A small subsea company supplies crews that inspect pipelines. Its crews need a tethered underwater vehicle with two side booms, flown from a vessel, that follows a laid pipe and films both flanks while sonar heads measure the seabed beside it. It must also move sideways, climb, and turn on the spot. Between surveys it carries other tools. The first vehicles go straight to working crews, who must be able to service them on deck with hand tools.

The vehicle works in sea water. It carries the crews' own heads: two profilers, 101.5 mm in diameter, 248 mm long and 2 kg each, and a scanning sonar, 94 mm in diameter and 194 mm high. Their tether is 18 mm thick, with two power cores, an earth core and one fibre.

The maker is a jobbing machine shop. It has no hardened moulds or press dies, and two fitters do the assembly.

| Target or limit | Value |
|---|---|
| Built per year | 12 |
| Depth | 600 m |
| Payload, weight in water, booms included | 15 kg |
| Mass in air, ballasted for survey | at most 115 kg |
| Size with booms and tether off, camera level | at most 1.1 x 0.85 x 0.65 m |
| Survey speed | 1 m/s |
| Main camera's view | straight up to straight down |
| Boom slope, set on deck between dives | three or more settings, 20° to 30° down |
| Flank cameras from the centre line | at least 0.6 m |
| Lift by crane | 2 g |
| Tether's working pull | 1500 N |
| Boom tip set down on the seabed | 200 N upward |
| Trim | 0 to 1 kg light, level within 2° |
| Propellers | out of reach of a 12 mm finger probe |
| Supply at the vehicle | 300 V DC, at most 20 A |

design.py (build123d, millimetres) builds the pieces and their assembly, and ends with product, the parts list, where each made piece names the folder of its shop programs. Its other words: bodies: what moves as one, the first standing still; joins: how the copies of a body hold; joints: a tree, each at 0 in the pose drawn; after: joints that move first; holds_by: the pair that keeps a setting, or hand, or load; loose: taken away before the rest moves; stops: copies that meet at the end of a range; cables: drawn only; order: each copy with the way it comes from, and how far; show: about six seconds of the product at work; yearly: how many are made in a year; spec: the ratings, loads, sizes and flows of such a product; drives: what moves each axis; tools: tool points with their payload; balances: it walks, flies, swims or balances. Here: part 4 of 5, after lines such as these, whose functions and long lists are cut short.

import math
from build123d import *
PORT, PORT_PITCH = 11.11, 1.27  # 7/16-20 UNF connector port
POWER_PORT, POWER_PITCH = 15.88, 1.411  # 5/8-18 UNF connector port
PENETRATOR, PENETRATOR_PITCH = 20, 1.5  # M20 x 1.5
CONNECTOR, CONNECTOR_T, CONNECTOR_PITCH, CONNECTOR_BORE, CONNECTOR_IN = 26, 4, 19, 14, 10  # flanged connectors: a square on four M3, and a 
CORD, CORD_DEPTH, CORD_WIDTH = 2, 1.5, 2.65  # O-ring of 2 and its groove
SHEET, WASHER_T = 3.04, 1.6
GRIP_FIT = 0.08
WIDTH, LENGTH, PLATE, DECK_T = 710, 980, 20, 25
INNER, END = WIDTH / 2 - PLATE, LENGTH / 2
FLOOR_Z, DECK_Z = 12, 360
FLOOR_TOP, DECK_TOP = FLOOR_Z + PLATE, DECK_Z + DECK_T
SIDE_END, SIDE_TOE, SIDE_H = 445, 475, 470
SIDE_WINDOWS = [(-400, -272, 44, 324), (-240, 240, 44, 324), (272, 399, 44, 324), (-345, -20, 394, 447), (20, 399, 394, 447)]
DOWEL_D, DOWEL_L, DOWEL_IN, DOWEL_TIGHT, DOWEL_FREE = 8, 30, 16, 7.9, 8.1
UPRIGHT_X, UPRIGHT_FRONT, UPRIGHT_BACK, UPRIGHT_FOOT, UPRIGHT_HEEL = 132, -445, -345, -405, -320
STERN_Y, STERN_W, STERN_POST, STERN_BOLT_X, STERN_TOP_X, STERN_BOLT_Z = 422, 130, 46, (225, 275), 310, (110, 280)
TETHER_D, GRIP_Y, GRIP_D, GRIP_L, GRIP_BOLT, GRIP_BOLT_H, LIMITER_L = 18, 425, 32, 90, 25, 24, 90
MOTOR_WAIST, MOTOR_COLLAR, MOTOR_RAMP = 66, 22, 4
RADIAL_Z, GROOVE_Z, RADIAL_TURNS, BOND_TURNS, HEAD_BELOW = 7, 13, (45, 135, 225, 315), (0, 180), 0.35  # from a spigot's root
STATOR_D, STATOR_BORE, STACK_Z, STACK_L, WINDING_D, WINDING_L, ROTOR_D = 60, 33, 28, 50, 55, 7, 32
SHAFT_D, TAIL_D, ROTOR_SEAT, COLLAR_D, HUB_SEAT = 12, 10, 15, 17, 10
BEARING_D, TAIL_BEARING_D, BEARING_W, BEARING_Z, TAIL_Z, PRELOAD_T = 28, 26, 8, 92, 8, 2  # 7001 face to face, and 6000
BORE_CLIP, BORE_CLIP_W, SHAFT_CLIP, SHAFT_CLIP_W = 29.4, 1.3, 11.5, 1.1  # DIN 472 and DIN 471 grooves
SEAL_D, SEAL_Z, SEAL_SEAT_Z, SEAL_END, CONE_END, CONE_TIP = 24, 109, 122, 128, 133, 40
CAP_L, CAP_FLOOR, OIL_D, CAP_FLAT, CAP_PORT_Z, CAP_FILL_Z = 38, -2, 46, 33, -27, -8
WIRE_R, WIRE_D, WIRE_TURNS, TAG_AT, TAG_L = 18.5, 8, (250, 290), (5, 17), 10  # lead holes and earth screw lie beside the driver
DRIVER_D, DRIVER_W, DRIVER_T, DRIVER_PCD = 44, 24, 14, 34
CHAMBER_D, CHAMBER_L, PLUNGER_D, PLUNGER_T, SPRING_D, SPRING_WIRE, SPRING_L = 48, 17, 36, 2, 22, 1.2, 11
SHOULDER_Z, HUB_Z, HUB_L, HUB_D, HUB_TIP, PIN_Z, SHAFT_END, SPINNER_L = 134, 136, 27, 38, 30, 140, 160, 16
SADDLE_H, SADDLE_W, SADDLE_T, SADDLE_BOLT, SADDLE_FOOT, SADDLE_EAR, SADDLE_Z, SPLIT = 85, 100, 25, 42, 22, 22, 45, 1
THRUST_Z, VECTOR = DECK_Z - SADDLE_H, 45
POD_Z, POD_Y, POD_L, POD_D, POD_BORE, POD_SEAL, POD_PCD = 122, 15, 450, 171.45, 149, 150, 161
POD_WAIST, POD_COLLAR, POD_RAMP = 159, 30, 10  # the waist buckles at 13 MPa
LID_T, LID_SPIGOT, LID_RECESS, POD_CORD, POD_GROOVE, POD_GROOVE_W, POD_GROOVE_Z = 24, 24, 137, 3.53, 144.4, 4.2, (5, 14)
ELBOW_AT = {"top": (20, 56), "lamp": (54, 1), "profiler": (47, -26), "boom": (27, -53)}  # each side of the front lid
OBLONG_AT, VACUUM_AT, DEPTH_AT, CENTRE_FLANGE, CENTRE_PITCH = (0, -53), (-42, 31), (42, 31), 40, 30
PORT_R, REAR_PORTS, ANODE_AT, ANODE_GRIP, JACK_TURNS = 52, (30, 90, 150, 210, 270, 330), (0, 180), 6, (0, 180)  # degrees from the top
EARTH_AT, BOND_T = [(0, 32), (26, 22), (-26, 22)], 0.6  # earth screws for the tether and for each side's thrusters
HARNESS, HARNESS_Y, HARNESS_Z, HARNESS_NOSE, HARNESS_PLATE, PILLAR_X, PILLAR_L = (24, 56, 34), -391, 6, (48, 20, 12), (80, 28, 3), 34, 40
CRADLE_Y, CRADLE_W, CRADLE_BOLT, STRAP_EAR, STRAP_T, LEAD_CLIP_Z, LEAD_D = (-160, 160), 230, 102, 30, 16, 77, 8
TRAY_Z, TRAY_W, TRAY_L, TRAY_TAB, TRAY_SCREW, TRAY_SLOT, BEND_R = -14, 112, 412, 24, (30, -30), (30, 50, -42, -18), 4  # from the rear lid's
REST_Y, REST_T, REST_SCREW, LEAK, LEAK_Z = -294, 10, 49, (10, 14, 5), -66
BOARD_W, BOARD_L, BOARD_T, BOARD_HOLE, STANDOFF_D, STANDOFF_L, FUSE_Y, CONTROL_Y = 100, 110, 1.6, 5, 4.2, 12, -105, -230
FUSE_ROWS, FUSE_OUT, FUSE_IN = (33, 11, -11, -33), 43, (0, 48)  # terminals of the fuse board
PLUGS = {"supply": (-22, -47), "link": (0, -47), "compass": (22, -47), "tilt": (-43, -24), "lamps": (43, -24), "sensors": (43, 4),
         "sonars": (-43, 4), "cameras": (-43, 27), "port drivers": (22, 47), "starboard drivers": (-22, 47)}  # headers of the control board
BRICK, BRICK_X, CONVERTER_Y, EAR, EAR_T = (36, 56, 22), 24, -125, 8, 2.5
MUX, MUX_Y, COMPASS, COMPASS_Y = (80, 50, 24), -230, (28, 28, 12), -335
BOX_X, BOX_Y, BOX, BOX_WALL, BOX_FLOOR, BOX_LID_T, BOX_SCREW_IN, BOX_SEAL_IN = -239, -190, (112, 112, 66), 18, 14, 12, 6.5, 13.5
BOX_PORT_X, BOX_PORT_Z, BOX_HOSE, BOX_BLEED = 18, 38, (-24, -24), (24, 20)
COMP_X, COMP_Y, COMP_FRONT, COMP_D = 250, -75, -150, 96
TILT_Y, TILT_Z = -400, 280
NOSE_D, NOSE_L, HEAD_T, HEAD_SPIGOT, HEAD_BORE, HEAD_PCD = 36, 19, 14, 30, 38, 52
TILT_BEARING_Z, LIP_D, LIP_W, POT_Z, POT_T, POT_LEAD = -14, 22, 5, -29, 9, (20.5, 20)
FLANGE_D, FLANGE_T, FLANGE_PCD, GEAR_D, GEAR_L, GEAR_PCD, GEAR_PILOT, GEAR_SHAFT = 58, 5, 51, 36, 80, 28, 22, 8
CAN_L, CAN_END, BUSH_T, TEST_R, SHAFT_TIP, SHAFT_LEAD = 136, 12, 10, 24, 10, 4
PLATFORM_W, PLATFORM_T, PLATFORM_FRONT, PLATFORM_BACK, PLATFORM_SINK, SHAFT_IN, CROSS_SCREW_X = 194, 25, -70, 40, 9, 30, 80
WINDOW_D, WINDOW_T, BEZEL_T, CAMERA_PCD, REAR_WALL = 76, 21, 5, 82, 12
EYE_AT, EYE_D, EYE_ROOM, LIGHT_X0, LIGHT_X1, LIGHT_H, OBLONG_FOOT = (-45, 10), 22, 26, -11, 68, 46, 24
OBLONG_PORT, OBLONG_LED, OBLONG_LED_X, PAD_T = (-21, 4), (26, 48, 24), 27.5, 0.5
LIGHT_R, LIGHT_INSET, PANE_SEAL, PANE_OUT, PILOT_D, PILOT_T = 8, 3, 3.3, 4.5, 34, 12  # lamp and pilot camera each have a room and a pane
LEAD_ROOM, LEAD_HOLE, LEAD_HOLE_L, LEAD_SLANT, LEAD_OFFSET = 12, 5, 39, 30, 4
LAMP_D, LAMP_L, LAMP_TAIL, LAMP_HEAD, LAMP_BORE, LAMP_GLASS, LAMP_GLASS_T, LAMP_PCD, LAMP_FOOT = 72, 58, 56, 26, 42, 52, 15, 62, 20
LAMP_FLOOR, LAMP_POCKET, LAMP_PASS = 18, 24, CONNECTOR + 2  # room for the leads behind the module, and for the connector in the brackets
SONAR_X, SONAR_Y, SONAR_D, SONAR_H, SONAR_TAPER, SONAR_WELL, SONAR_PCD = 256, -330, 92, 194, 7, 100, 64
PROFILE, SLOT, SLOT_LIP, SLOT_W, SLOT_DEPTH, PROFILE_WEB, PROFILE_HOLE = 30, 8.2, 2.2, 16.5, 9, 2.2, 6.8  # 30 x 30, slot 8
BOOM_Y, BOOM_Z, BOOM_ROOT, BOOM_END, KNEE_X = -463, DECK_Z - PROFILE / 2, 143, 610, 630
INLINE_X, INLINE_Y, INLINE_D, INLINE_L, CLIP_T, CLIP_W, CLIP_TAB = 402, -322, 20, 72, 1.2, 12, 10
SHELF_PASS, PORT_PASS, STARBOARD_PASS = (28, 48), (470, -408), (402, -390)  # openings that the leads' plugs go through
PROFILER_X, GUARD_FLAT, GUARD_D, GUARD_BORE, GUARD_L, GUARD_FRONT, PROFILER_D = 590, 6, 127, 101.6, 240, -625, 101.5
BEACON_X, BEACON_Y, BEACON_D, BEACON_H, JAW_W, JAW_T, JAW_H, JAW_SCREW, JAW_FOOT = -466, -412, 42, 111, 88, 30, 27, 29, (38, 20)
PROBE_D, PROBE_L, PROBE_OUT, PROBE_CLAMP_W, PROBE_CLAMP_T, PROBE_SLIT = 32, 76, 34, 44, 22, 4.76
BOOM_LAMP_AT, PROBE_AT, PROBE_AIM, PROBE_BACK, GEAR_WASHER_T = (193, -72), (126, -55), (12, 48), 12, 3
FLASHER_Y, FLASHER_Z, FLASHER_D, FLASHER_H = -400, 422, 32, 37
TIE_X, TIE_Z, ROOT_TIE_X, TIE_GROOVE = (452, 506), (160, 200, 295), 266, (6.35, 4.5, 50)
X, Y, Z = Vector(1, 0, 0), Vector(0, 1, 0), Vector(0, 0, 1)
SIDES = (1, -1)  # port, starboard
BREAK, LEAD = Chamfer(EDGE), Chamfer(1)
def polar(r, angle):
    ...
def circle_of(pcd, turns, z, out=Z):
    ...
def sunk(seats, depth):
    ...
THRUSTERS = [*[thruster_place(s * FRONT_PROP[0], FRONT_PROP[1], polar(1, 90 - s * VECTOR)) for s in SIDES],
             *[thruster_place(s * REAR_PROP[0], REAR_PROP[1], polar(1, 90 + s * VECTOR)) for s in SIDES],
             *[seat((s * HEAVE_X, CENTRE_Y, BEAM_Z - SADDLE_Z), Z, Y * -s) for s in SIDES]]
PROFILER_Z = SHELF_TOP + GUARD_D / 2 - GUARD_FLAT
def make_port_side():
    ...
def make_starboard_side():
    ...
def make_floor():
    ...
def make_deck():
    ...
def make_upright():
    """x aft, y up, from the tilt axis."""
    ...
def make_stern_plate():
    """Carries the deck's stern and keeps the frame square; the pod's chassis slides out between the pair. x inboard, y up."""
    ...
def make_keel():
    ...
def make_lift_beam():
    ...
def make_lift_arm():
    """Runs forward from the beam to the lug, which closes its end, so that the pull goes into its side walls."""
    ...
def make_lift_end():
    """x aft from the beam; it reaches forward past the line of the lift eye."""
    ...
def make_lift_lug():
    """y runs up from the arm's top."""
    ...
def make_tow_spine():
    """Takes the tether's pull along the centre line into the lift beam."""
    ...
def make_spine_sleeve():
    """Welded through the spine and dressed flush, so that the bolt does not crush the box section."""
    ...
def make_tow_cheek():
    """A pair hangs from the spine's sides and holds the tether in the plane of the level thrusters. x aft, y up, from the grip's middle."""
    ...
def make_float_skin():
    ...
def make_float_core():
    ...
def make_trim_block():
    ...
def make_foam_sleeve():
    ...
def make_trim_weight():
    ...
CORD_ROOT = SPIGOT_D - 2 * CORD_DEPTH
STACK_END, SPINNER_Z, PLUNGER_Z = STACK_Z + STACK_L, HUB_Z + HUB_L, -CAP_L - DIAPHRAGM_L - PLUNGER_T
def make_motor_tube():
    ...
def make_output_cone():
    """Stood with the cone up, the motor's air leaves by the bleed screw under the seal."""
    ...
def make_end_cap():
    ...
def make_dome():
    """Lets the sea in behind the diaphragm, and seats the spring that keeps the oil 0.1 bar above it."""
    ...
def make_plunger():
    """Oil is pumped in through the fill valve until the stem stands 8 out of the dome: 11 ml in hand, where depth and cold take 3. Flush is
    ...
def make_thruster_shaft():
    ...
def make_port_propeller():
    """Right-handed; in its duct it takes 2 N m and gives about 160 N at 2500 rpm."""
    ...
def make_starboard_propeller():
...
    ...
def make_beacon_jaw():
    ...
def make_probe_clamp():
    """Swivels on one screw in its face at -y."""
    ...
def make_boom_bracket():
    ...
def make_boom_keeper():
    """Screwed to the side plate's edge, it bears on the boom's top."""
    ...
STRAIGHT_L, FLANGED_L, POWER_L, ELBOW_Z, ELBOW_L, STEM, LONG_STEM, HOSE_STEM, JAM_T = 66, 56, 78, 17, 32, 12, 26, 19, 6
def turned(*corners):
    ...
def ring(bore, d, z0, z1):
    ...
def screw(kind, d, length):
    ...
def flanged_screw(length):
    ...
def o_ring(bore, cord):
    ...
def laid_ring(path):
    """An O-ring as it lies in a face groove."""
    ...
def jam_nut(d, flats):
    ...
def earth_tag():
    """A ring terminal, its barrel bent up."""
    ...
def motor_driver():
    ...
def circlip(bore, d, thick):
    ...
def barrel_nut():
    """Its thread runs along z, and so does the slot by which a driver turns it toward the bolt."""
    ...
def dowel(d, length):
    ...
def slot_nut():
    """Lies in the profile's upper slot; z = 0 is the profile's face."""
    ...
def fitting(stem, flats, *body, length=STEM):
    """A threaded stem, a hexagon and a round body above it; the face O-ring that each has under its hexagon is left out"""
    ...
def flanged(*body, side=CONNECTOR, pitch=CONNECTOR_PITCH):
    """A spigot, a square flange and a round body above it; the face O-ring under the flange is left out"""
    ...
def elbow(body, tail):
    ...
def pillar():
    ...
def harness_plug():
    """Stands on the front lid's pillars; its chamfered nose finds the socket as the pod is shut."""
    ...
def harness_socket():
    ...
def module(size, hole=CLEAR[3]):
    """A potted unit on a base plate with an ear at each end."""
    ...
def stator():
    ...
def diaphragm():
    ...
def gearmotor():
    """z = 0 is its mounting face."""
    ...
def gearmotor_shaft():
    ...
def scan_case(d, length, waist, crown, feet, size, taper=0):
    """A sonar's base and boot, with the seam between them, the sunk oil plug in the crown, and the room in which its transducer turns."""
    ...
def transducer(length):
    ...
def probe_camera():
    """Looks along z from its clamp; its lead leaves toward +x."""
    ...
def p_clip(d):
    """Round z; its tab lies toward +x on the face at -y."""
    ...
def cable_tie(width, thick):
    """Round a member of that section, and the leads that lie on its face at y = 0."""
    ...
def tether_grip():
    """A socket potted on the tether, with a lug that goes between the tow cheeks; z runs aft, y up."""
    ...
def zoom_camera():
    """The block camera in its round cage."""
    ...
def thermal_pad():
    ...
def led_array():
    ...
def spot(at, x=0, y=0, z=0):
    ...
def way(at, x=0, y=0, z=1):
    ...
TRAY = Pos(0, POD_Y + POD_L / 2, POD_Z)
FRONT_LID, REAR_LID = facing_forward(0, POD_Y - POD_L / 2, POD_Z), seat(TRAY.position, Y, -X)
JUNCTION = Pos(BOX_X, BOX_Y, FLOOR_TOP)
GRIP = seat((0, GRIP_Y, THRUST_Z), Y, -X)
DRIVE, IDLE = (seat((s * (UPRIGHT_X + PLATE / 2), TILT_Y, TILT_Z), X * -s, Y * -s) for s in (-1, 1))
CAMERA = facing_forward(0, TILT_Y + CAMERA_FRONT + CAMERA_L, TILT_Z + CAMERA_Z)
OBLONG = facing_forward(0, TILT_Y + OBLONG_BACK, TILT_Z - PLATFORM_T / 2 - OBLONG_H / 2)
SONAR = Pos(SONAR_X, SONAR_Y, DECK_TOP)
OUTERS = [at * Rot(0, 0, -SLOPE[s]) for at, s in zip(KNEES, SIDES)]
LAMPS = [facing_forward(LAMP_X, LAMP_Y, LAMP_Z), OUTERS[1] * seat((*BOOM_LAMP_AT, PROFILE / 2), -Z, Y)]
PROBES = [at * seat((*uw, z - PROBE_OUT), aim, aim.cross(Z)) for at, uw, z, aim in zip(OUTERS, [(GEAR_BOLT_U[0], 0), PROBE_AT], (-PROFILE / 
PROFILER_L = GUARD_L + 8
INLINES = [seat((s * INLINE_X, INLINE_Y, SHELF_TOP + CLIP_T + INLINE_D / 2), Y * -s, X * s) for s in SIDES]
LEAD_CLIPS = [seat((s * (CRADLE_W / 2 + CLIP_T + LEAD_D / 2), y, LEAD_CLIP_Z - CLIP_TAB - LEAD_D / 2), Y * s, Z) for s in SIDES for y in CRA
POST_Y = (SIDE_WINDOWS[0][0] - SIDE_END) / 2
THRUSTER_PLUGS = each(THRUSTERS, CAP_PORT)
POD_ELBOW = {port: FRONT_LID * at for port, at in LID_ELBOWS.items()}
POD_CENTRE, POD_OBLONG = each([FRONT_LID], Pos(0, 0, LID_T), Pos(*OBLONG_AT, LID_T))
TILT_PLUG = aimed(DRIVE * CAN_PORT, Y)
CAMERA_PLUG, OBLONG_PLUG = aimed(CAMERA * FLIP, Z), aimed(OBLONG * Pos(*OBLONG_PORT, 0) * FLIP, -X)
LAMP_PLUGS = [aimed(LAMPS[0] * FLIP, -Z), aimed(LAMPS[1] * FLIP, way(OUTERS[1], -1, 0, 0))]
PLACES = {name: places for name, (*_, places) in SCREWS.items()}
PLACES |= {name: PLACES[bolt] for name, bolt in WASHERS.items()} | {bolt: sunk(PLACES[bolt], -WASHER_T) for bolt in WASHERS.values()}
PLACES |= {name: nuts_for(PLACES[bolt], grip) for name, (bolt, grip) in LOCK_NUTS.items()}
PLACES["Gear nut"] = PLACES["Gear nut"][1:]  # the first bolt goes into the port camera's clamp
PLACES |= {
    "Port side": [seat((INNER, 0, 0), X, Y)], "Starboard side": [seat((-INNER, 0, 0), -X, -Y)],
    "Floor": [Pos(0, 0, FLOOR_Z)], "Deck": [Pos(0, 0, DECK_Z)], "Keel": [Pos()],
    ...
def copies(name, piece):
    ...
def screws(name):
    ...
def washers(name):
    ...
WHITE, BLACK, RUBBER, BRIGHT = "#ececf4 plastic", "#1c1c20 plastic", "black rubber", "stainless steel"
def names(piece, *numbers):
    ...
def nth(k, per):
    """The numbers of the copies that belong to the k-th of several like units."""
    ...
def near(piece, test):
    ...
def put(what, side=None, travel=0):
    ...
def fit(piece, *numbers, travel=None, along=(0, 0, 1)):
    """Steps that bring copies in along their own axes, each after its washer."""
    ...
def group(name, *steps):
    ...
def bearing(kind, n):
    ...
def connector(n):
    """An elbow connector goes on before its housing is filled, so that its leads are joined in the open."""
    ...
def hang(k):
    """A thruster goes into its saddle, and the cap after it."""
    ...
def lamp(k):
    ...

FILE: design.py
def boom_steps(k, s):
    out, along = X * s, way(OUTERS[k - 1], 1, 0, 0)
    camera = group(f"boom camera {k}", put(f"Probe clamp-{k}"), put(f"Boom camera-{k}", -way(PROBES[k - 1]), 70), fit("Pinch screw", k))
    gear = [camera, put("@boom camera 1", Y, 20), fit("Gear washer", 1), fit("Gear bolt", 1)] if s > 0 else [
        group("boom gear", put("Boom bracket-1"), lamp(2), put("@lamp 2", -Y, 35), fit("Lamp screw", 3, 4), camera, put("@boom camera 2", -Y, 20), fit("Swivel screw")),
        put("@boom gear", Y, 90), fit("Gear washer", 2, 3), fit("Gear bolt", 2, 3), fit("Gear nut")]
    beacon = [] if s > 0 else [put("Beacon seat-1", Z, 20), fit("Seat screw", 1, 2), put("Beacon-1", Z, 40), put("Beacon jaw-1", -Y, 40), fit("Jaw screw")]
    shelf = ("Port shelf-1", "Starboard shelf-1")[k - 1]
    return [put(f"Boom keeper-{k}", -Y, 30), fit("Keeper screw", k), *[put(f"T-nut-{8 + n}", out, 240) for n in nth(k, 2)],
            put(shelf, Z, 50), fit("Shelf screw", *nth(k, 2)), fit("Anode", *nth(k + 1, 2)), fit("Shelf bolt", *nth(k, 2)), *beacon,
            group(f"inline {k}", put(f"Inline connector-{k}"), put(f"Inline clip-{k}", Y, 50)), put(f"@inline {k}", Z, 20), fit("Clip screw", k), fit("Clip nut", k),
            put(f"Profiler chock-{k}", Z, 20), group(f"profiler {k}", put(f"Profiler guard-{k}"), put([f"Profiler-{k}", f"Profiler transducer-{k}"], Y, 260), fit("Straight connector", 7 + k)),
            put(f"@profiler {k}", Z, 50), fit("Gear washer", 3 + k), fit("Profiler bolt", k), fit("Chock screw", k),
            put(names("Knee cheek", *nth(k, 2)), -Z, 40), fit("Cheek bolt", *nth(k, 3)[:2]), fit("Cheek nut", *nth(k, 3)[:2]),
            group(f"outer boom {k}", put(f"Outer boom-{k}"), put(f"Boom tip-{k}", along, 80), fit("Tip bolt", k), fit("Tip nut", k)),
            put(f"@outer boom {k}", along, 190), fit("Cheek bolt", 3 * k), fit("Cheek nut", 3 * k), fit("Slot bolt", k), fit("Slot nut", k), fit("Lock pin", k, travel=50), *gear]


def barrels(test):
    return fit("Barrel nut", *near("Barrel nut", test), travel=28, along=(1, 0, 0))


def dowels(*numbers):
    return fit("Dowel", *numbers, travel=DOWEL_IN + 4)


POD = group("pod", put("Pod tube-1"),
            group("electronics", put("Chassis-1"), put(names("Standoff"), -Z, 20),
                  group("rear lid", put("Rear lid-1"), *[put(ring_, -Y, 30) for ring_ in names("Pod O-ring", 3, 4)], fit("Power connector", 1, travel=30), fit("Straight connector", *range(1, 7)),
                        fit("Anode", 1, 2), fit("Anode screw"), fit("Earth tag", 1, 2, 3, travel=30), fit("Earth screw", 1, 2, 3, travel=35)),
                  put("@rear lid", Y, 40), fit("Chassis screw", 1, 2, travel=40), put(["Converter 24 V-1", "Converter 12 V-1", "Multiplexer-1"], -Z, 20),
                  put(["Compass-1", "Harness socket-1"], Z, 20), fit("Unit screw"), fit("Unit nut"),
                  group("rest", put("Chassis rest-1"), fit("Leak probe"), fit("Ear screw", 5, 6)), put("@rest", -Z, 60), fit("Chassis screw", 3, 4), put(["Fuse board-1", "Control board-1"], Z, 20), fit("Board screw")),
            put("@electronics", Y, 430), fit("Bond washer", *nth(2, 6)), fit("Lid screw", *nth(2, 6)),
            group("front lid", put("Front lid-1"), *[put(ring_, Y, 30) for ring_ in names("Pod O-ring", 1, 2)], fit("Depth sensor"), fit("Vacuum plug"), *[connector(n) for n in range(1, 9)],
                  fit("Flange connector"), fit("Camera connector"), fit("Connector screw", *nth(14, 4), *nth(15, 4), travel=60),
                  fit("Harness pillar", travel=35), fit("Harness plug"), fit("Pillar screw")),
            put("@front lid", -Y, 65), fit("Bond washer", *nth(1, 6)), fit("Lid screw", *nth(1, 6)))
JUNCTION_BOX = group("junction box", put("Junction box-1"), fit("Tether gland", travel=30), fit("Power connector", 2, travel=30),
                     *[{"put": [nut], "path": [-Y * 12, Z * 50]} for nut in ("Gland nut-1", "Outlet nut-1")], put("Terminal block-1", Z, 70), fit("Ear screw", 1, 2, travel=70), put("Box O-ring-1", Z, 10),
                     group("box lid", put("Box lid-1"), fit("Hose elbow", travel=25), fit("Hose nut"), fit("Fill plug", 7)), put("@box lid", Z, 15), fit("Box screw"))
TILT_DRIVE = group("tilt drive", put("Tilt head-1"), put("Motor O-ring-13", -X, 25), *[put(seal, X, 20) for seal in names("Lip seal")],
                   group("tilt shaft", put("Tilt shaft-1"), *[put(bearing("Tilt", n), X, 95) for n in (1, 2)], put("Shaft circlip-7", X, 80)),
                   put("@tilt shaft", -X, 125), put("Bore circlip-7", -X, 40), put(["Potentiometer-1", "Potentiometer hub-1"], -X, 30),
                   group("gearmotor", put("Motor flange-1"), fit("Grommet"), put(["Tilt gearmotor-1", "Tilt gearmotor shaft-1"], -X, 25), fit("Gearmotor screw")),
                   put("@gearmotor", -X, 25), fit("Flange screw"), group("can", put("Tilt can-1"), connector(9)), put("@can", -X, 120), fit("Cap screw", *range(37, 41)), fit("Fill plug", 8))
CAMERA_HEAD = group("camera head", put("Platform-1"), put("Camera clamp-1", Z, 20), fit("Platform screw", 1, 2),
                    group("oblong lamp", put("Oblong housing-1"), connector(11), put("Thermal pad-1", -Y, 50), put(["LED array-1", "Pilot camera-1"], -Y, 50), fit("Ear screw", 3, 4, travel=55),
                          group("pane", put("Oblong window-1"), put("Oblong O-ring-1", Y, 10)), put("@pane", -Y, 25),
                          group("pilot port", put("Pilot port-1"), put("Pilot O-ring-1", -Y, 12)), put("@pilot port", -Y, 15), put("Oblong bezel-1", -Y, 10), fit("Window screw")),
                    put("@oblong lamp", -Z, 20), fit("Platform screw", 3, 4),
                    group("camera", put("Camera housing-1"), connector(10), put("Zoom camera-1", -Y, 110), group("camera port", put("Camera port-1"), put("Camera O-ring-1", -Y, 12)), put("@camera port", -Y, 25),
                          put("Camera bezel-1", -Y, 10), fit("Bezel screw", *range(1, 7))),
                    put("@camera", -Y, 140), fit("Clamp screw"))
TILT_UNIT = group("tilt unit", put("Upright-2"), TILT_DRIVE, put("@tilt drive", -X, 80), fit("Head screw", *nth(1, 4)), CAMERA_HEAD, put("@camera head", X, 40), fit("Cross screw", 2),
                  group("idle side", put("Upright-1"), put("Tilt bush-1", X, 25), fit("Head screw", *nth(2, 4))), put("@idle side", X, 30), put("Tilt axle-1", X, 95), fit("Cross screw", 1),
                  barrels(lambda p: abs(p.X) < UPRIGHT_X + PLATE), dowels(9, 10, 13, 14))
BASE = group("base", put("Floor-1"), barrels(lambda p: p.Z < FLOOR_TOP), dowels(1, 2, 5, 6), put("Keel-1", -Z, 10), fit("Keel screw"), put("Saddle-7", Z, 20), JUNCTION_BOX, put("@junction box", Z, 20), fit("Floor screw"),
             put(names("Trim weight", *nth(1, 4)), Z, 20), put(names("Trim weight", *nth(2, 4)), Z, 20), fit("Weight bolt"), fit("Weight nut"),
             put("Compensator-1", Z, 60), put("Saddle cap-7", Z, 50), fit("Saddle screw", 13, 14, travel=45),
             *[step for k in (1, 2) for step in (group(f"stern {k}", put(f"Stern plate-{k}"), dowels(10 + k)), put(f"@stern {k}", Z, 20))],
             barrels(lambda p: abs(p.Y - STERN_Y) < 1), fit("Stern bolt", *nth(1, 4)),
             put(names("Trim block", 1, 2), Z, 20), put(names("Trim block", 3, 4), Z, 20), fit("Foam sleeve", *nth(1, 4), travel=100), fit("Block bolt"), fit("Block nut"),
             put(names("Pod cradle"), Z, 20), fit("Cradle screw"), POD, put("@pod", Z, 100), put(names("Pod strap"), Z, 100), fit("Strap screw"),
             fit("Lead clip", along=(0, 1, 0)), fit("Lead clip screw"),
             TILT_UNIT, put("@tilt unit", Z, 120), fit("Upright bolt", *nth(1, 4)))
TOP = group("top", put("Deck-1"), barrels(lambda p: p.Z > DECK_Z), dowels(3, 4, 7, 8),
            *[step for k, s in enumerate(SIDES, 1) for step in (group(f"inner boom {k}", put(f"Inner boom-{k}"), *[put(f"T-nut-{n}", X * -s, 180) for n in nth(k, 4)[::-1]]), put(f"@inner boom {k}", -Z, 20))],
            fit("Root bolt"), put(names("Saddle", 1, 2, 3, 4), -Z, 20), fit("Deck screw"),
            group("lift frame", put("Lift beam-1"), put("Lift end-1", X, 10), put("Lift end-2", -X, 10), put("Lift arm-1", -Y, 10), put("Lift lug-1", -Y, 10), put("Tow spine-1", Y, 10),
                  put(names("Spine sleeve"), Z, 30), put("Tow cheek-1", X, 10), put("Tow cheek-2", -X, 10), put(names("Saddle", 5, 6), -Y, 20), fit("Beam screw", travel=60), hang(5), hang(6)),
            put("@lift frame", -Z, 160), fit("Spine bolt"), fit("Spine nut"), put("Tether grip-1", -Z, 40), fit("Grip bolt"), fit("Grip nut"), *[hang(k) for k in (1, 2, 3, 4)],
            put(["Sonar-1", "Sonar transducer-1"], Z, 20), fit("Sonar screw"), fit("Straight connector", 7),
            put("Lamp bracket-1", -Z, 20), fit("Bracket bolt"), fit("Bracket nut"), lamp(1), put("@lamp 1", -Y, 100), fit("Lamp screw", 1, 2))
ORDER = group("all", BASE, put("@base"), TOP, put("@top", Z, 200), fit("Upright bolt", *nth(2, 4)), fit("Stern bolt", 5, 6),
              put("Port side-1", X, 40), put("Starboard side-1", -X, 40), fit("Side bolt"), fit("Lift bolt"),
              group("float", put("Float core-1"), put("Float skin-1", Z, 140), fit("Foam sleeve", 5, 6, 7, 8, travel=110)), put("@float", Z, 210), fit("Float bolt"),
              group("flasher", put("Flasher-1"), put("Flasher clip-1", Z, 30)), put("@flasher", X, 20), fit("Seat screw", 3),
              *boom_steps(1, 1), *boom_steps(2, -1), {"put": names("Cable tie") + names("Post tie") + names("Root tie"), "in_place": "tied"})["steps"]


# ======== Cables
def lead(d, finish, *corners, on="frame", at=Pos()):
    """A cable along its corners, bent at a little over three diameters."""
    points = [spot(at, *c) for c in corners]
    ways = [(b - a).normalized() for a, b in zip(points, points[1:])]
    through = [[on, points[0], ways[0]]]
    for p, u, v in zip(points[1:], ways, ways[1:]):
        reach = max(3.3 * d * math.tan(math.radians(u.get_angle(v)) / 2), 1.2 * d)
        through += [[on, p - u * reach, u], [on, p + v * reach, v]]
    return {"d": d, "finish": finish, "through": through + [[on, points[-1], ways[-1]]]}


def joined(*parts):
    """One cable from lengths that lie on different bodies; it hangs free between them."""
    return parts[0] | {"through": [point for part in parts for point in part["through"]]}


def tail(at, beyond=0):
    return spot(at, ELBOW_L + beyond, 0, ELBOW_Z)


def mirrored(s, *corners):
    return [(s * x, y, z) for x, y, z in corners]


YELLOW, PALE, RED, BLUE, GREEN = "#d9b028 plastic", "#d9d2d6 plastic", "red plastic", "blue plastic", "#6aa832 plastic"
UNDER_BOOM, ON_POST, TURN_Y, OVER_POD = DECK_Z - PROFILE - 4.2, 4.2 - INNER, 362, POD_Z + POD_WAIST / 2 + STRAP_T + 5
PLUG_Y, FRONT_Y = POD_Y + POD_L / 2 + LID_T + STRAIGHT_L, POD_Y - POD_L / 2 - LID_T - ELBOW_Z
HIGH, MID, LOW = (polar(PORT_R, a) for a in (60, 0, -60))
HEADER_Z, TERMINAL_Z, BRICK_Z, MUX_Z = BOARD_Z + BOARD_T + 7, BOARD_Z + BOARD_T + 5, TRAY_BOTTOM - BRICK[2] / 2, TRAY_BOTTOM - MUX[2] / 2
NEAR, BESIDE, TAG_TOP = LID_T - STEM, TRAY_W / 2 + 5, 9


def thruster_leads(k, s):
    """The front thruster's lead runs in the cradles' clips, and the vertical one's along the pod's top."""
    front, rear, heave = (spot(at, z=STRAIGHT_L) for at in THRUSTER_PLUGS[k::2])
    to_pod = lambda port: mirrored(s, (port[0], TURN_Y, POD_Z + port[1]), (port[0], PLUG_Y, POD_Z + port[1]))
    (cx, _, cz), top = LEAD_CLIPS[2 * k].position, s * HIGH[0]
    return [lead(LEAD_D, YELLOW, front, front - Z * 28, (front.X, -226, front.Z - 28), (cx, -196, cz), (cx, 200, cz), (cx, TURN_Y, POD_Z + LOW[1]), *to_pod(LOW)),
            lead(LEAD_D, YELLOW, rear, (rear.X, rear.Y, POD_Z), (s * 150, TURN_Y, POD_Z), *to_pod(MID)),
            lead(LEAD_D, YELLOW, heave, (top, heave.Y, heave.Z), (top, 0, OVER_POD), (top, TURN_Y, OVER_POD), *to_pod(HIGH))]


def thruster_wires(at):
    """Plus and minus from the connector to the driver, and earth to the tag; three phases and the Hall sensors' lead from the driver to the stator."""
    port, top, (tx, ty) = STEM - CAP_FLAT, CAP_FLOOR - DRIVER_T, (TAG_AT[0] - TAG_L, TAG_AT[1])
    supply = [lead(2, finish, (x, port, CAP_PORT_Z), (x, 0, CAP_PORT_Z), (x, 0, top), at=at) for finish, x in ((RED, 1.5), (BLUE, -1.5))]
    earth = lead(2, GREEN, (0, port, CAP_PORT_Z - 3), (0, 0, CAP_PORT_Z - 3), (tx, ty, CAP_PORT_Z - 3), (tx, ty, CAP_FLOOR - TAG_TOP), at=at)
    (px, y), (hx, _) = (polar(WIRE_R, a) for a in WIRE_TURNS)
    ends = [*[(RED, px + dx) for dx in (-2.1, 0, 2.1)], (BLUE, hx)]
    return [*supply, earth, *[lead(2, finish, (x, y + 14, top), (x, y + 14, top - 7), (x, y, top - 7), (x, y, STACK_Z - WINDING_L + 1), at=at) for finish, x in ends]]


def up_to_boom(s, port, x, z, y):
    """From an elbow on the front lid, over the trim block and up through the side bay."""
    start = tail(POD_ELBOW[port, s])
    arch = [(x + 2, y, 262), (x + 72, y, UNDER_BOOM)] if s > 0 else [(x + 42, y, 245), (x + 125, y, 305), (x + 190, y, UNDER_BOOM)]
    return [start, *mirrored(s, (x - 6, FRONT_Y, start.Z), (x, FRONT_Y - 12, z), (x, y, z), *arch)]


def profiler_leads():
    """Each comes up through its shelf to an in-line connector; a pale lead goes on to the profiler."""
    y, z, fore, aft = BOOM_Y + 8, INLINES[0].position.Z, INLINE_Y - INLINE_L / 2, INLINE_Y + INLINE_L / 2
    (px, py), (sx, sy) = PORT_PASS, STARBOARD_PASS
    to_profiler = [(PROFILER_X, aft + 30, PROFILER_Z), (PROFILER_X, PROFILER_BACK + STRAIGHT_L, PROFILER_Z)]
    return [lead(LEAD_D, YELLOW, *up_to_boom(1, "profiler", 162, 165, y), (px, y, UNDER_BOOM), (px, py - 6, UNDER_BOOM + 4), (px, py + 14, z - 6), (px, aft + 30, z - 6), (INLINE_X, aft + 30, z), (INLINE_X, aft, z)),
            lead(LEAD_D, PALE, (INLINE_X, fore, z), (INLINE_X, fore - 28, z), (px + 30, fore - 28, z + 10), (px + 30, aft + 30, z + 10), *to_profiler),
            lead(LEAD_D, YELLOW, *up_to_boom(-1, "profiler", 160, 165, y), *mirrored(-1, (sx, y, UNDER_BOOM), (sx, sy - 26, UNDER_BOOM), (sx, sy + 16, z), (INLINE_X, fore, z))),
            lead(LEAD_D, PALE, *mirrored(-1, (INLINE_X, aft, z), (INLINE_X, aft + 30, z), (PROFILER_X - 60, aft + 30, z), *to_profiler))]


def header(name, dx=0, rise=0):
    x, y = PLUGS[name]
    return x + dx, CONTROL_Y + y, HEADER_Z + rise


def to_harness(x, z, depth=CONNECTOR_IN):
    """A bundle of cores from a port of the front lid to the back of the harness plug."""
    pin = 0.42 * x, max(0.2 * z - 2, -6)
    return lead(4, RED, (x, z, LID_T - depth), (x, z, -6), (*pin, 10 - PILLAR_L), (*pin, -PILLAR_L), at=FRONT_LID)


def from_harness(x, name, rise):
    """From the back of the harness socket to a header of the control board."""
    back, z = HARNESS_Y + HARNESS[0] / 2, TRAY_Z + HARNESS[2] - 6
    return lead(4, RED, (x, back, z), (x, back + 16, z), header(name, 0, rise), header(name), at=TRAY)


def fused(row):
    """The last corners of a wire to a terminal of the fuse board."""
    y = FUSE_Y + FUSE_ROWS[row]
    return (BESIDE, y, TERMINAL_Z), (FUSE_OUT + 4, y, TERMINAL_Z)


def pod_wires(s):
    """One side's wires: 300 V, earth and the serial line to its three thrusters, and its converter."""
    (hx, hz), (mx, mz), (lx, lz), turn_y = HIGH, MID, LOW, header("supply")[1] + 20
    converter_y, line, (ex, ez) = FUSE_Y + FUSE_ROWS[3], header("port drivers"), (EARTH_AT[1][0], EARTH_AT[1][1] - TAG_L)
    supply = [[(mx + 2.5, NEAR, mz), (mx + 2.5, -22, mz), (BESIDE, -50, TERMINAL_Z), *fused(0)],
              [(hx + 2.5, NEAR, hz), (hx + 2.5, -20, hz), (BESIDE, FUSE_Y + FUSE_ROWS[1], 24), *fused(1)],
              [(lx + 2.5, NEAR, lz), (lx + 2.5, -10, lz), (BESIDE, FUSE_Y + FUSE_ROWS[2], BRICK_Z), *fused(2)],
              [(BRICK_X + BRICK[0] / 2, converter_y, BRICK_Z), (BESIDE, converter_y, BRICK_Z), *fused(3)]]
    serial = [[line, (*line[:2], hz + 2), (hx - 2, NEAR, hz + 2)],
              [(hx - 2, NEAR, hz - 2), (hx - 2, -8, hz - 2), (mx - 2, -8, mz + 2), (mx - 2, NEAR, mz + 2)],
              [(mx - 2, NEAR, mz - 2), (mx - 2, -30, mz - 2), (lx - 2, -30, lz + 2), (lx - 2, NEAR, lz + 2)]]
    earth = [[(hx - 4, NEAR, hz), (hx - 4, -24, hz), (ex - 1, -24, ez + 1), (ex - 1, -TAG_TOP, ez + 1)],
             [(mx + 1, NEAR, mz + 4), (mx + 1, -20, mz + 4), (ex + 1, -20, ez + 1), (ex + 1, -TAG_TOP, ez + 1)],
             [(lx + 1, NEAR, lz + 4), (lx + 1, -23, lz + 4), (36, -23, -24), (36, -23, -8), (ex, -23, ez - 1), (ex, -TAG_TOP, ez - 1)]]
    output = mirrored(s, (BRICK_X, CONVERTER_Y - BRICK[1] / 2, BRICK_Z), (BRICK_X, CONTROL_Y + 50, BRICK_Z), (BESIDE, CONTROL_Y + 50, BRICK_Z), (BESIDE, CONTROL_Y + 50, HEADER_Z + 12), (BESIDE, turn_y, HEADER_Z + 12))
    return [*[lead(d, finish, *mirrored(s, *corners), at=TRAY) for d, finish, wires in ((3, RED, supply), (2, BLUE, serial), (2, GREEN, earth)) for corners in wires],
            lead(3, RED, *output, header("supply", 2.5 * s, 12), header("supply", 2.5 * s), at=TRAY)]


def oblong_wires():
    """Plus and minus up each slanted hole, to the LED array and to the pilot camera."""
    def pair(hole, u, *ends):
        corners = [spot(hole, z=-CONNECTOR_IN / math.cos(math.radians(LEAD_SLANT))), spot(hole, z=-LEAD_HOLE_L + 1), *ends]
        return [lead(2, finish, *[c + Z.cross(u) * side for c in corners], on="camera", at=OBLONG) for finish, side in ((RED, 1.1), (BLUE, -1.1))]
    array = Vector(OBLONG_LED_X - OBLONG_LED[1] / 2, OBLONG_PORT[1], LEDGE_Z - 8)
    return pair(LEAD_HOLES[0], LEAD_WAYS[0], array) + pair(LEAD_HOLES[1], LEAD_WAYS[1])


# Supply: the surface unit, a cabinet of its own, gives up to 20 A DC; its stop button and insulation monitor open its contactor, which cuts all drives.
#   The tether is 650 m of 2 x 6 mm2, an earth core and a fibre: 3.8 ohm there and back. The unit raises its voltage by that drop, so the vehicle has 300 V at any load:
#   348 V and 4.4 kW at the rated 12.7 A, 371 V at the peak of 18.7 A. Drivers, converters and connectors bear the 371 V that they see when the load falls away.
# 300 V: tether, its plug, terminal block, power lead, fuse board (20 A); from there one fused pair to each of the six thrusters (4 A; 2 A at rated load, 3 A at peak) and the two converters (1 A).
# Earth: the tether's third core ends on the middle tag of the rear lid. From the two tags beside it a core of each thruster's lead goes to the tag in its end cap.
#   Cap screws on bare seats bond motor tube and cone, and the lid screws' serrated washers bond pod tube and front lid.
#   An earth core in every other lead ends on its connector's shell, so tilt drive, camera and lamps are earthed, and guarded by the rear lid's anodes.
# 24 V 8 A, from its converter to the control board. Each circuit that leaves the pod has a fuse of its own there: tilt bridge (1.2 A), brake (0.2 A), three lamp dimmers (1.7 A, 0.8 A, 0.8 A),
#   sonar and two profilers (0.4 A each). The 5 V regulator for controller, compass, depth sensor and leak probe has a diode and a reservoir, which carry it while a fuse clears; the tilt drive's 5 V is fused too.
# 12 V 8 A, from its converter to the control board: multiplexer and four cameras (1.3 A), each on its own fuse.
# Thrusters: a yellow lead brings 300 V and the control board's RS-485 drive line to the driver, which lies in the end cap's oil, feeds three phases and reads three Hall sensors.
# Tilt: motor, brake, encoder and potentiometer share one lead to the control board. Cameras, sonars and the control board reach the multiplexer, whose fibre leaves by the power connector.
# All leads of the front lid end in one plug, which mates with the chassis' socket as the pod is shut; the chassis is drawn aft with the rear lid alone.
# Heat: the drivers give their 15 W each to the sea through the end caps; the 27 W that are left in the pod leave by chassis, rear lid and tube, 30 K over the sea.
# A lead or a bundle of cores is drawn as one cable, and in the housings without the slack that lets it be joined in the open
# The controller's watchdog zeroes all thrust when the link drops. Beacon and flasher have their own batteries.
GAP_X, POST_LEAD_Y = (PLATFORM_W / 2 + UPRIGHT_X - PLATE / 2) / 2, SIDE_WINDOWS[0][0] - 5
CABLES = [
    lead(TETHER_D, YELLOW, spot(JUNCTION * BOX_GLAND, z=POWER_L), spot(JUNCTION * BOX_GLAND, z=POWER_L + 50), (-190, 130, 160), (0, 290, THRUST_Z), spot(GRIP, z=GRIP_L / 2 + LIMITER_L + 40)),
    lead(12, RUBBER, spot(JUNCTION * BOX_OUTLET, z=POWER_L), spot(JUNCTION * BOX_OUTLET, z=POWER_L + 30), (-170, 80, 99), (-170, TURN_Y + 22, 99), (0, TURN_Y + 22, POD_Z), spot(REAR_LID, z=LID_T + POWER_L)),
    lead(10, "#c89428 plastic", (COMP_X, COMP_FRONT - 16, FLOOR_TOP + SADDLE_H), (COMP_X, -203, FLOOR_TOP + SADDLE_H), (150, -203, 135), (55, -203, 220), (-55, -203, 220),
         tail(PLACES["Hose elbow"][0], 50), tail(PLACES["Hose elbow"][0])),
    *[lead(d, finish, (x, BOX[1] / 2 - LONG_STEM, BOX_PORT_Z + dz), (x, TERMINAL_AT.position.Y + TERMINAL[0] / 2, BOX_PORT_Z + dz), at=JUNCTION)
      for x in (-BOX_PORT_X, BOX_PORT_X) for d, finish, dz in ((6, RED, 0), (3, GREEN, 5), (2, YELLOW, -5))],
    *[cable for k, s in enumerate(SIDES) for cable in thruster_leads(k, s) + pod_wires(s)],
    *[cable for at in THRUSTERS for cable in thruster_wires(at)],
    *profiler_leads(),
    # Boom cameras and boom lamp, with slack at the knees
    joined(lead(LEAD_D, YELLOW, *up_to_boom(1, "boom", 174, 176, BOOM_Y - 2), (TIE_X[1] + 25, BOOM_Y - 2, UNDER_BOOM), (KNEE_X - 50, BOOM_Y + 55, UNDER_BOOM), (KNEE_X - 20, BOOM_Y + 75, UNDER_BOOM)),
           lead(LEAD_D, YELLOW, spot(OUTERS[0], 120, 6, -106), spot(PLACES["Boom camera"][0], 52, 0, -17.5), spot(PLACES["Boom camera"][0], PROBE_D / 2 + 8, 0, -17.5), on="port boom")),
    joined(lead(LEAD_D, YELLOW, *up_to_boom(-1, "boom", 174, 176, BOOM_Y - 10), (-TIE_X[1] - 40, BOOM_Y - 10, UNDER_BOOM)),
           lead(LEAD_D, YELLOW, spot(PROBES[1], PROBE_D / 2 + 30, 0, -17.5), spot(PROBES[1], PROBE_D / 2 + 8, 0, -17.5), on="starboard boom")),
    joined(lead(LEAD_D, RUBBER, *up_to_boom(-1, "lamp", 149, 186, BOOM_Y - 1), (-TIE_X[1] - 20, BOOM_Y - 1, UNDER_BOOM), (-TIE_X[1] - 70, BOOM_Y + 40, UNDER_BOOM)),
           lead(LEAD_D, RUBBER, spot(OUTERS[1], 50, -12, 38), spot(OUTERS[1], 96, -20, 34), tail(LAMP_PLUGS[1], 30), tail(LAMP_PLUGS[1]), on="starboard boom")),
    # Sonar, front lamp and tilt drive
    lead(LEAD_D, YELLOW, tail(POD_ELBOW["top", 1]), tail(POD_ELBOW["top", 1], 40), (190, -232, 192), (SONAR_X, SONAR_Y, 192), spot(SONAR, z=-STRAIGHT_L)),
    lead(LEAD_D, RUBBER, tail(POD_ELBOW["lamp", 1]), tail(POD_ELBOW["lamp", 1], 58), (150, -305, 196), tail(LAMP_PLUGS[0], 40), tail(LAMP_PLUGS[0])),
    lead(LEAD_D, RUBBER, tail(POD_ELBOW["top", -1]), tail(POD_ELBOW["top", -1], 40), (-150, -232, 200), (-235, -290, 165), (ON_POST, -345, 129), (ON_POST, POST_LEAD_Y, 129),
         (ON_POST, POST_LEAD_Y, TILT_Z + 56), tail(TILT_PLUG, 30) + Z * 56, tail(TILT_PLUG, 30), tail(TILT_PLUG)),
    # Camera and oblong lamp, with loops at the tilt axis
    joined(lead(LEAD_D, RUBBER, spot(POD_CENTRE, z=FLANGED_L), spot(POD_CENTRE, z=FLANGED_L + 30), (GAP_X, -335, 135), (GAP_X, TILT_Y + 18, 200), (GAP_X, TILT_Y + 18, 230)),
           lead(LEAD_D, RUBBER, (GAP_X - 2, TILT_Y + 26, 335), (92, TILT_Y + 48, 405), (55, TILT_Y + 53, 440), tail(CAMERA_PLUG, 42), tail(CAMERA_PLUG), on="camera")),
    joined(lead(LEAD_D, RUBBER, spot(POD_OBLONG, z=FLANGED_L), spot(POD_OBLONG, z=FLANGED_L + 38), (-GAP_X, -328, POD_Z + OBLONG_AT[1]), (-GAP_X, -328, 225)),
           lead(LEAD_D, RUBBER, (-GAP_X, TILT_Y + 16, 268), tail(OBLONG_PLUG, GAP_X + OBLONG_PORT[0] - ELBOW_L), tail(OBLONG_PLUG), on="camera")),
    # Inside the pod: supply, earth and fibre at the power connector
    lead(6, RED, (0, LID_T - LONG_STEM, -2), (0, FUSE_Y + FUSE_IN[1] + 4, TERMINAL_Z), at=TRAY),
    lead(2.5, GREEN, (0, LID_T - LONG_STEM, 3.5), (0, -22, 3.5), (0, -22, EARTH_AT[0][1] - TAG_L), (0, -TAG_TOP, EARTH_AT[0][1] - TAG_L), at=TRAY),
    lead(2, YELLOW, (0, MUX_Y + MUX[1] / 2, MUX_Z), (0, -70, MUX_Z), (34, -38, MUX_Z), (34, -38, -4), (5.5, -20, -4), (5.5, LID_T - LONG_STEM, -4), at=TRAY),
    # The front lid's leads, and from their socket on to control board and multiplexer
    *[to_harness(s * x, z) for x, z in ELBOW_AT.values() for s in SIDES], to_harness(0, 0), to_harness(*OBLONG_AT), to_harness(*DEPTH_AT, STEM),
    *[from_harness(*wire) for wire in ((-22, "tilt", 20), (-14, "sonars", 27), (-6, "cameras", 34), (22, "lamps", 20), (14, "sensors", 32))],
    lead(4, BLUE, (-HARNESS[1] / 2, HARNESS_Y, HARNESS_Z), (-BESIDE, HARNESS_Y, HARNESS_Z), (-BESIDE, HARNESS_Y, MUX_Z), (-16, COMPASS_Y, MUX_Z), (-16, MUX_Y - MUX[1] / 2, MUX_Z), at=TRAY),
    lead(3, BLUE, header("link"), header("link", 0, 34), header("link", -BESIDE, 34), (-BESIDE, header("link")[1], MUX_Z), (-30, header("link")[1], MUX_Z), (-30, MUX_Y - MUX[1] / 2, MUX_Z), at=TRAY),
    lead(3, BLUE, header("compass"), header("compass", 0, 13), (0, COMPASS_Y, HEADER_Z + 13), (0, COMPASS_Y, TRAY_Z + COMPASS[2]), at=TRAY),
    lead(2, BLUE, (0, REST_Y - 10, LEAK_Z), (0, REST_Y - 18, LEAK_Z), (BESIDE, REST_Y - 18, -30), (BESIDE, REST_Y - 18, 26), header("sensors", 3.5, 22), header("sensors", 3.5), at=TRAY),
    # Inside the tilt drive, the camera and the lamps
    lead(4, RED, (0, 0, CONNECTOR_IN - HEAD_T - CAN_L), (0, 0, HEAD_END - FLANGE_T - GEAR_L), at=DRIVE),
    lead(2, BLUE, *[(*polar(r, POT_LEAD[1]), z) for r, z in ((17, POT_Z), (17, POT_Z - 4), (POT_LEAD[0], HEAD_END + 4), (POT_LEAD[0], -108), (25, -123), (15, -123))], at=DRIVE),
    lead(4, BLUE, (0, 0, CONNECTOR_IN), (0, 0, REAR_WALL + 12), on="camera", at=CAMERA),
    *oblong_wires(),
    *[lead(2, finish, (x, 0, CONNECTOR_IN), (x, 0, LAMP_FLOOR), on=on, at=at) for on, at in zip(("frame", "starboard boom"), LAMPS) for finish, x in ((RED, 2), (BLUE, -2))],
]

if __name__ == "__main__":
    assembly = Compound(children=[
        *copies("Port side", make_port_side()),  # Port side
        *copies("Starboard side", make_starboard_side()),  # Starboard side
        *copies("Floor", make_floor()),  # Floor
        *copies("Deck", make_deck()),  # Deck
        *copies("Upright", make_upright()),  # Upright
        *copies("Stern plate", make_stern_plate()),  # Stern plate
        *copies("Keel", make_keel()),  # Keel
        *copies("Lift beam", make_lift_beam()),  # Lift beam
        *copies("Lift end", make_lift_end()),  # Lift end
        *copies("Lift lug", make_lift_lug()),  # Lift lug

        *copies("Lift arm", make_lift_arm()),  # Lift arm
        *copies("Tow spine", make_tow_spine()),  # Tow spine
        *copies("Spine sleeve", make_spine_sleeve()),  # Spine sleeve
        *copies("Tow cheek", make_tow_cheek()),  # Tow cheek
        *copies("Float skin", make_float_skin()),  # Float skin
        *copies("Float core", make_float_core()),  # Float core
        *copies("Trim block", make_trim_block()),  # Trim block
        *copies("Foam sleeve", make_foam_sleeve()),  # Foam sleeve
        *copies("Trim weight", make_trim_weight()),  # Trim weight
        *copies("Motor tube", make_motor_tube()),  # Motor tube
        *copies("Output cone", make_output_cone()),  # Output cone
        *copies("End cap", make_end_cap()),  # End cap
        *copies("Dome", make_dome()),  # Dome
        *copies("Plunger", make_plunger()),  # Plunger
        *copies("Thruster shaft", make_thruster_shaft()),  # Thruster shaft
        *copies("Port propeller", make_port_propeller()),  # Port propeller
        *copies("Starboard propeller", make_starboard_propeller()),  # Starboard propeller
        *copies("Spinner", make_spinner()),  # Spinner
        *copies("Duct", make_duct()),  # Duct
        *copies("Guard", make_guard()),  # Guard
        *copies("Saddle", make_saddle()),  # Saddle
        *copies("Saddle cap", make_saddle_cap()),  # Saddle cap
        *copies("Pod tube", make_pod_tube()),  # Pod tube
        *copies("Front lid", make_front_lid()),  # Front lid
        *copies("Rear lid", make_rear_lid()),  # Rear lid
        *copies("Pod cradle", make_pod_cradle()),  # Pod cradle
        *copies("Pod strap", make_pod_strap()),  # Pod strap
        *copies("Chassis", make_chassis()),  # Chassis
        *copies("Chassis rest", make_chassis_rest()),  # Chassis rest
        *copies("Control board", make_control_board()),  # Control board
        *copies("Fuse board", make_fuse_board()),  # Fuse board
        *copies("Junction box", make_junction_box()),  # Junction box
        *copies("Box lid", make_box_lid()),  # Box lid
        *copies("Tilt head", make_tilt_head()),  # Tilt head
        *copies("Tilt can", make_tilt_can()),  # Tilt can
        *copies("Motor flange", make_motor_flange()),  # Motor flange
        *copies("Tilt shaft", make_tilt_shaft()),  # Tilt shaft
        *copies("Tilt axle", make_tilt_axle()),  # Tilt axle
        *copies("Tilt bush", make_tilt_bush()),  # Tilt bush
        *copies("Platform", make_platform()),  # Platform
        *copies("Camera clamp", make_camera_clamp()),  # Camera clamp
        *copies("Camera housing", make_camera_housing()),  # Camera housing
        *copies("Camera port", make_camera_port()),  # Camera port
        *copies("Camera bezel", make_camera_bezel()),  # Camera bezel
        *copies("Oblong housing", make_oblong_housing()),  # Oblong housing
        *copies("Oblong window", make_oblong_window()),  # Oblong window
        *copies("Pilot port", make_pilot_port()),  # Pilot port
        *copies("Oblong bezel", make_oblong_bezel()),  # Oblong bezel
        *copies("Lamp body", make_lamp_body()),  # Lamp body
        *copies("Lamp port", make_lamp_port()),  # Lamp port
        *copies("Lamp bezel", make_lamp_bezel()),  # Lamp bezel
        *copies("Lamp bracket", make_lamp_bracket()),  # Lamp bracket
        *copies("Inner boom", make_inner_boom()),  # Inner boom
        *copies("Outer boom", make_outer_boom()),  # Outer boom
        *copies("Knee cheek", make_knee_cheek()),  # Knee cheek
        *copies("Boom tip", make_boom_tip()),  # Boom tip
        *copies("Port shelf", make_port_shelf()),  # Port shelf
        *copies("Starboard shelf", make_starboard_shelf()),  # Starboard shelf
        *copies("Boom keeper", make_boom_keeper()),  # Boom keeper
        *copies("Profiler chock", make_profiler_chock()),  # Profiler chock
        *copies("Profiler guard", make_profiler_guard()),  # Profiler guard
        *copies("Beacon seat", make_beacon_seat()),  # Beacon seat
        *copies("Beacon jaw", make_beacon_jaw()),  # Beacon jaw
        *copies("Probe clamp", make_probe_clamp()),  # Probe clamp
        *copies("Boom bracket", make_boom_bracket()),  # Boom bracket
        *copies("Barrel nut", barrel_nut()),  # Barrel nut
        *copies("Dowel", dowel(DOWEL_D, DOWEL_L)),  # Dowel
        *copies("T-nut", slot_nut()),  # T-nut
        *copies("Stator", stator()),  # Stator
        *copies("Rotor", ring(ROTOR_SEAT + 0.04, ROTOR_D, STACK_Z, STACK_END)),  # Rotor
        *copies("Thrust bearing inner", ring(SHAFT_D, 17.1, 0, BEARING_W)),  # Thrust bearing inner
        *copies("Thrust bearing outer", ring(17.7, BEARING_D, 0, BEARING_W)),  # Thrust bearing outer
        *copies("Tail bearing inner", ring(TAIL_D, 15.1, 0, BEARING_W)),  # Tail bearing inner
        *copies("Tail bearing outer", ring(15.7, TAIL_BEARING_D, 0, BEARING_W)),  # Tail bearing outer
        *copies("Shaft circlip", circlip(SHAFT_CLIP, 15.2, 1)),  # Shaft circlip
        *copies("Bore circlip", circlip(24.6, BORE_CLIP, 1.2)),  # Bore circlip
        *copies("Bearing spring", ring(22.4, BEARING_D - 0.2, 0, PRELOAD_T)),  # Bearing spring
        *copies("Seal seat", ring(SHAFT_D + 1, SEAL_D + GRIP_FIT, SEAL_SEAT_Z, SEAL_END)),  # Seal seat
        *copies("Seal head", turned((SHAFT_D - GRIP_FIT, SEAL_Z), (22, SEAL_Z), (22, SEAL_Z + 4), (19, SEAL_Z + 4), (19, SEAL_SEAT_Z - 3), (22, SEAL_SEAT_Z - 3), (22, SEAL_SEAT_Z), (SHAFT_D - GRIP_FIT, SEAL_SEAT_Z))),  # Seal head
        *copies("Diaphragm", diaphragm()),  # Diaphragm
        *copies("Motor O-ring", o_ring(CORD_ROOT, CORD)),  # Motor O-ring
        *copies("Drive pin", dowel(3, 20)),  # Drive pin
        *copies("Fill plug", screw("ISO4762", 6, STEM)),  # Fill plug
        *copies("Fill valve", fitting(6, 10, (9, 6), (9, 18, LEAD))),  # Fill valve
        *copies("Hub washer", ring(10.5, 20, 0, HUB_Z - SHOULDER_Z)),  # Hub washer
        *copies("Spinner screw", screw("ISO4762", 4, 20)),  # Spinner screw
        *copies("Saddle screw", flanged_screw(40)),  # Saddle screw
        *copies("Plunger spring", ring(SPRING_D - 2 * SPRING_WIRE, SPRING_D, 0, SPRING_L)),  # Plunger spring
        *copies("Guard screw", turned((0, -13), (0.6, -13), (2.9, -10.7), (2.9, 0), (5.5, 0), (5.5, 2.4, 1), (0, 2.4))),  # Guard screw
        *copies("Pod O-ring", o_ring(144, POD_CORD)),  # Pod O-ring
        *copies("Standoff", ring(3, STANDOFF_D, 0, STANDOFF_L)),  # Standoff
        *copies("Bond washer", ring(5.3, 10, 0, BOND_T)),  # Bond washer
        *copies("Harness socket", harness_socket()),  # Harness socket
        *copies("Harness plug", harness_plug()),  # Harness plug
        *copies("Harness pillar", pillar()),  # Harness pillar
        *copies("Motor driver", motor_driver()),  # Motor driver
        *copies("Converter 24 V", module(BRICK)),  # Converter 24 V
        *copies("Converter 12 V", module(BRICK)),  # Converter 12 V
        *copies("Multiplexer", module(MUX)),  # Multiplexer
        *copies("Compass", module(COMPASS)),  # Compass
        *copies("Leak probe", module(LEAK)),  # Leak probe
        *copies("Earth tag", earth_tag()),  # Earth tag
        *copies("Depth sensor", fitting(PORT, 22, (21, 6), (21, 24, LEAD))),  # Depth sensor
        *copies("Vacuum plug", fitting(PORT, 16, (30, 6, LEAD), (30, 22, 3))),  # Vacuum plug
        *copies("Anode", turned((6.6, 0), (26, 0), (22, 14, 2), (11, 14), (11, ANODE_GRIP), (6.6, ANODE_GRIP))),  # Anode
        *copies("Elbow connector", elbow(flanged((19, CONNECTOR_T), (19, 26, 3)), 12)),  # Elbow connector
        *copies("Flange connector", flanged((19, CONNECTOR_T), (19, 34, 2), (14, 34), (10, FLANGED_L))),  # Flange connector
        *copies("Camera connector", flanged((22, CONNECTOR_T), (22, 34, 2), (15, 34), (10, FLANGED_L), side=CENTRE_FLANGE, pitch=CENTRE_PITCH)),  # Camera connector
        *copies("Straight connector", fitting(PORT, 16, (15, 6), (15, 12), (22, 12, LEAD), (22, 42, 2), (15, 42), (10, STRAIGHT_L))),  # Straight connector
        *copies("Power connector", fitting(POWER_PORT, 22, (20, 6), (20, 12), (28, 12, LEAD), (28, 50, 2), (20, 50), (14, POWER_L), length=LONG_STEM)),  # Power connector
        *copies("Terminal block", module(TERMINAL)),  # Terminal block
        *copies("Tether gland", fitting(PENETRATOR, 27, (24, 6), (24, 12), (32, 12, LEAD), (32, 50, 2), (24, 50), (20, POWER_L), length=LONG_STEM)),  # Tether gland
        *copies("Gland nut", jam_nut(PENETRATOR, 24)),  # Gland nut
        *copies("Outlet nut", jam_nut(POWER_PORT, 22)),  # Outlet nut
        *copies("Hose nut", jam_nut(PORT, 16)),  # Hose nut
        *copies("Box O-ring", laid_ring(box_seal())),  # Box O-ring
        *copies("Hose elbow", elbow(fitting(PORT, 16, (15, 6), (15, 26, 3), length=HOSE_STEM), 11)),  # Hose elbow
        *copies("Compensator", turned((0, COMP_FRONT - COMP_Y - 16), (11, COMP_FRONT - COMP_Y - 16), (11, COMP_FRONT - COMP_Y + 6), (60, COMP_FRONT - COMP_Y + 6), (64, COMP_FRONT - COMP_Y), (COMP_D, COMP_FRONT - COMP_Y, 6), (COMP_D, -32, 3), (MOTOR_WAIST, -32), (MOTOR_WAIST, 65, 6), (0, 65))),  # Compensator
        *copies("Tether grip", tether_grip()),  # Tether grip
        *copies("Tilt gearmotor", gearmotor()),  # Tilt gearmotor
        *copies("Tilt gearmotor shaft", gearmotor_shaft()),  # Tilt gearmotor shaft
        *copies("Potentiometer", ring(21, HEAD_BORE - 0.05, POT_Z, POT_Z + POT_T)),  # Potentiometer
        *copies("Potentiometer hub", ring(ROTOR_SEAT + 0.04, 20.9, POT_Z, POT_Z + POT_T)),  # Potentiometer hub
        *copies("Tilt bearing inner", ring(SHAFT_D, 17.1, 0, BEARING_W)),  # Tilt bearing inner
        *copies("Tilt bearing outer", ring(17.7, BEARING_D, 0, BEARING_W)),  # Tilt bearing outer
        *copies("Lip seal", turned((SHAFT_D, 0), (LIP_D + 0.25, 0), (LIP_D + 0.25, LIP_W), (19, LIP_W), (19, 1.5), (15, 1.5), (14, LIP_W), (SHAFT_D - 0.4, LIP_W))),  # Lip seal
        *copies("Grommet", ring(2.3, 4.3, 0, FLANGE_T)),  # Grommet
        *copies("Zoom camera", zoom_camera()),  # Zoom camera
        *copies("Camera O-ring", o_ring(WINDOW_D - 2 * CORD_DEPTH, CORD)),  # Camera O-ring
        *copies("Oblong O-ring", laid_ring(oblong_seal())),  # Oblong O-ring
        *copies("Pilot O-ring", o_ring(PILOT_D - 2 * CORD_DEPTH, CORD)),  # Pilot O-ring
        *copies("LED array", led_array()),  # LED array
        *copies("Thermal pad", thermal_pad()),  # Thermal pad
        *copies("Pilot camera", turned((0, 0), (16, 0), (16, 18), (EYE_ROOM - 0.1, 18), (EYE_ROOM - 0.1, 28), (EYE_D, 28), (EYE_D, 33), (14, 33), (8, 30), (0, 30))),  # Pilot camera
        *copies("LED module", turned((0, LAMP_FLOOR), (LAMP_BORE - 0.1, LAMP_FLOOR), (LAMP_BORE - 0.1, 42), (38, 42), (10, 28), (6, 28), (0, 31))),  # LED module
        *copies("Lamp O-ring", o_ring(LAMP_GLASS - 2 * CORD_DEPTH, CORD)),  # Lamp O-ring
        *copies("Sonar", scan_case(SONAR_D, SONAR_H, SONAR_D + 2, 6, circle_of(SONAR_PCD, RADIAL_TURNS, 0, -Z), 5, SONAR_TAPER)),  # Sonar
        *copies("Sonar transducer", transducer(SONAR_H)),  # Sonar transducer
        *copies("Profiler", scan_case(PROFILER_D - 4, PROFILER_L, PROFILER_D, 11, sunk(PROFILER_FEET, (GUARD_D - PROFILER_D) / 2), 6)),  # Profiler
        *copies("Profiler transducer", transducer(PROFILER_L)),  # Profiler transducer
        *copies("Boom camera", probe_camera()),  # Boom camera
        *copies("Beacon", turned((0, 0), (BEACON_D, 0, LEAD), (BEACON_D, 70), (BEACON_D + 2, 70), (BEACON_D + 2, 82), (BEACON_D - 4, 82), (BEACON_D - 4, 88), (BEACON_D, 88), (BEACON_D - 2, BEACON_H, 3), (0, BEACON_H))),  # Beacon
        *copies("Flasher", turned((0, -FLASHER_H / 2), (FLASHER_D, -FLASHER_H / 2, 2), (FLASHER_D, FLASHER_H / 2, 2), (0, FLASHER_H / 2))),  # Flasher
        *copies("Flasher clip", p_clip(FLASHER_D)),  # Flasher clip
        *copies("Inline connector", turned((0, -INLINE_L / 2), (11, -INLINE_L / 2), (16, -20), (INLINE_D, -20, LEAD), (INLINE_D, 20, LEAD), (16, 20), (11, INLINE_L / 2), (0, INLINE_L / 2))),  # Inline connector
        *copies("Inline clip", p_clip(INLINE_D)),  # Inline clip
        *copies("Lead clip", p_clip(LEAD_D)),  # Lead clip
        *copies("Cable tie", cable_tie(PROFILE, PROFILE + SHEET)),  # Cable tie
        *copies("Post tie", cable_tie(2 * (SIDE_END + POST_Y), PLATE)),  # Post tie
        *copies("Root tie", cable_tie(PROFILE, PROFILE)),  # Root tie
        *copies("Lock pin", turned((0, -47), (6, -47, BREAK), (6, 0), (14, 0), (14, 9, 2), (6, 9), (6, 12), (0, 12))),  # Lock pin
        *copies("Gear washer", ring(6.4, 17, 0, GEAR_WASHER_T)),  # Gear washer
        *screws("Side bolt"),  # Side bolt
        *screws("Stern bolt"),  # Stern bolt
        *screws("Upright bolt"),  # Upright bolt
        *screws("Lift bolt"),  # Lift bolt
        *screws("Spine bolt"),  # Spine bolt
        *screws("Keel screw"),  # Keel screw
        *screws("Float bolt"),  # Float bolt
        *screws("Block bolt"),  # Block bolt
        *screws("Weight bolt"),  # Weight bolt
        *screws("Cradle screw"),  # Cradle screw
        *screws("Strap screw"),  # Strap screw
        *screws("Deck screw"),  # Deck screw
        *screws("Beam screw"),  # Beam screw
        *screws("Floor screw"),  # Floor screw
        *screws("Cap screw"),  # Cap screw
        *screws("Cone screw"),  # Cone screw
        *screws("Dome screw"),  # Dome screw
        *screws("Driver screw"),  # Driver screw
        *screws("Lid screw"),  # Lid screw
        *screws("Connector screw"),  # Connector screw
        *screws("Pillar screw"),  # Pillar screw
        *screws("Anode screw"),  # Anode screw
        *screws("Chassis screw"),  # Chassis screw
        *screws("Earth screw"),  # Earth screw
        *screws("Unit screw"),  # Unit screw
        *screws("Board screw"),  # Board screw
        *screws("Ear screw"),  # Ear screw
        *screws("Lead clip screw"),  # Lead clip screw
        *screws("Box screw"),  # Box screw
        *screws("Grip bolt"),  # Grip bolt
        *screws("Head screw"),  # Head screw
        *screws("Flange screw"),  # Flange screw
        *screws("Gearmotor screw"),  # Gearmotor screw
        *screws("Cross screw"),  # Cross screw
        *screws("Platform screw"),  # Platform screw
        *screws("Clamp screw"),  # Clamp screw
        *screws("Bezel screw"),  # Bezel screw
        *screws("Window screw"),  # Window screw
        *screws("Lamp screw"),  # Lamp screw
        *screws("Bracket bolt"),  # Bracket bolt
        *screws("Sonar screw"),  # Sonar screw
        *screws("Root bolt"),  # Root bolt
        *screws("Shelf screw"),  # Shelf screw
        *screws("Shelf bolt"),  # Shelf bolt
        *screws("Keeper screw"),  # Keeper screw
        *screws("Cheek bolt"),  # Cheek bolt
        *screws("Slot bolt"),  # Slot bolt
        *screws("Tip bolt"),  # Tip bolt
        *screws("Gear bolt"),  # Gear bolt
        *screws("Swivel screw"),  # Swivel screw
        *screws("Pinch screw"),  # Pinch screw
        *screws("Profiler bolt"),  # Profiler bolt
        *screws("Chock screw"),  # Chock screw
        *screws("Seat screw"),  # Seat screw
        *screws("Jaw screw"),  # Jaw screw
        *screws("Clip screw"),  # Clip screw
        *washers("Side washer"),  # Side washer
        *washers("Stern washer"),  # Stern washer
        *washers("Upright washer"),  # Upright washer
        *washers("Lift washer"),  # Lift washer
        *washers("Spine washer"),  # Spine washer
        *washers("Root washer"),  # Root washer
        *washers("Bracket washer"),  # Bracket washer
        *washers("Cradle washer"),  # Cradle washer
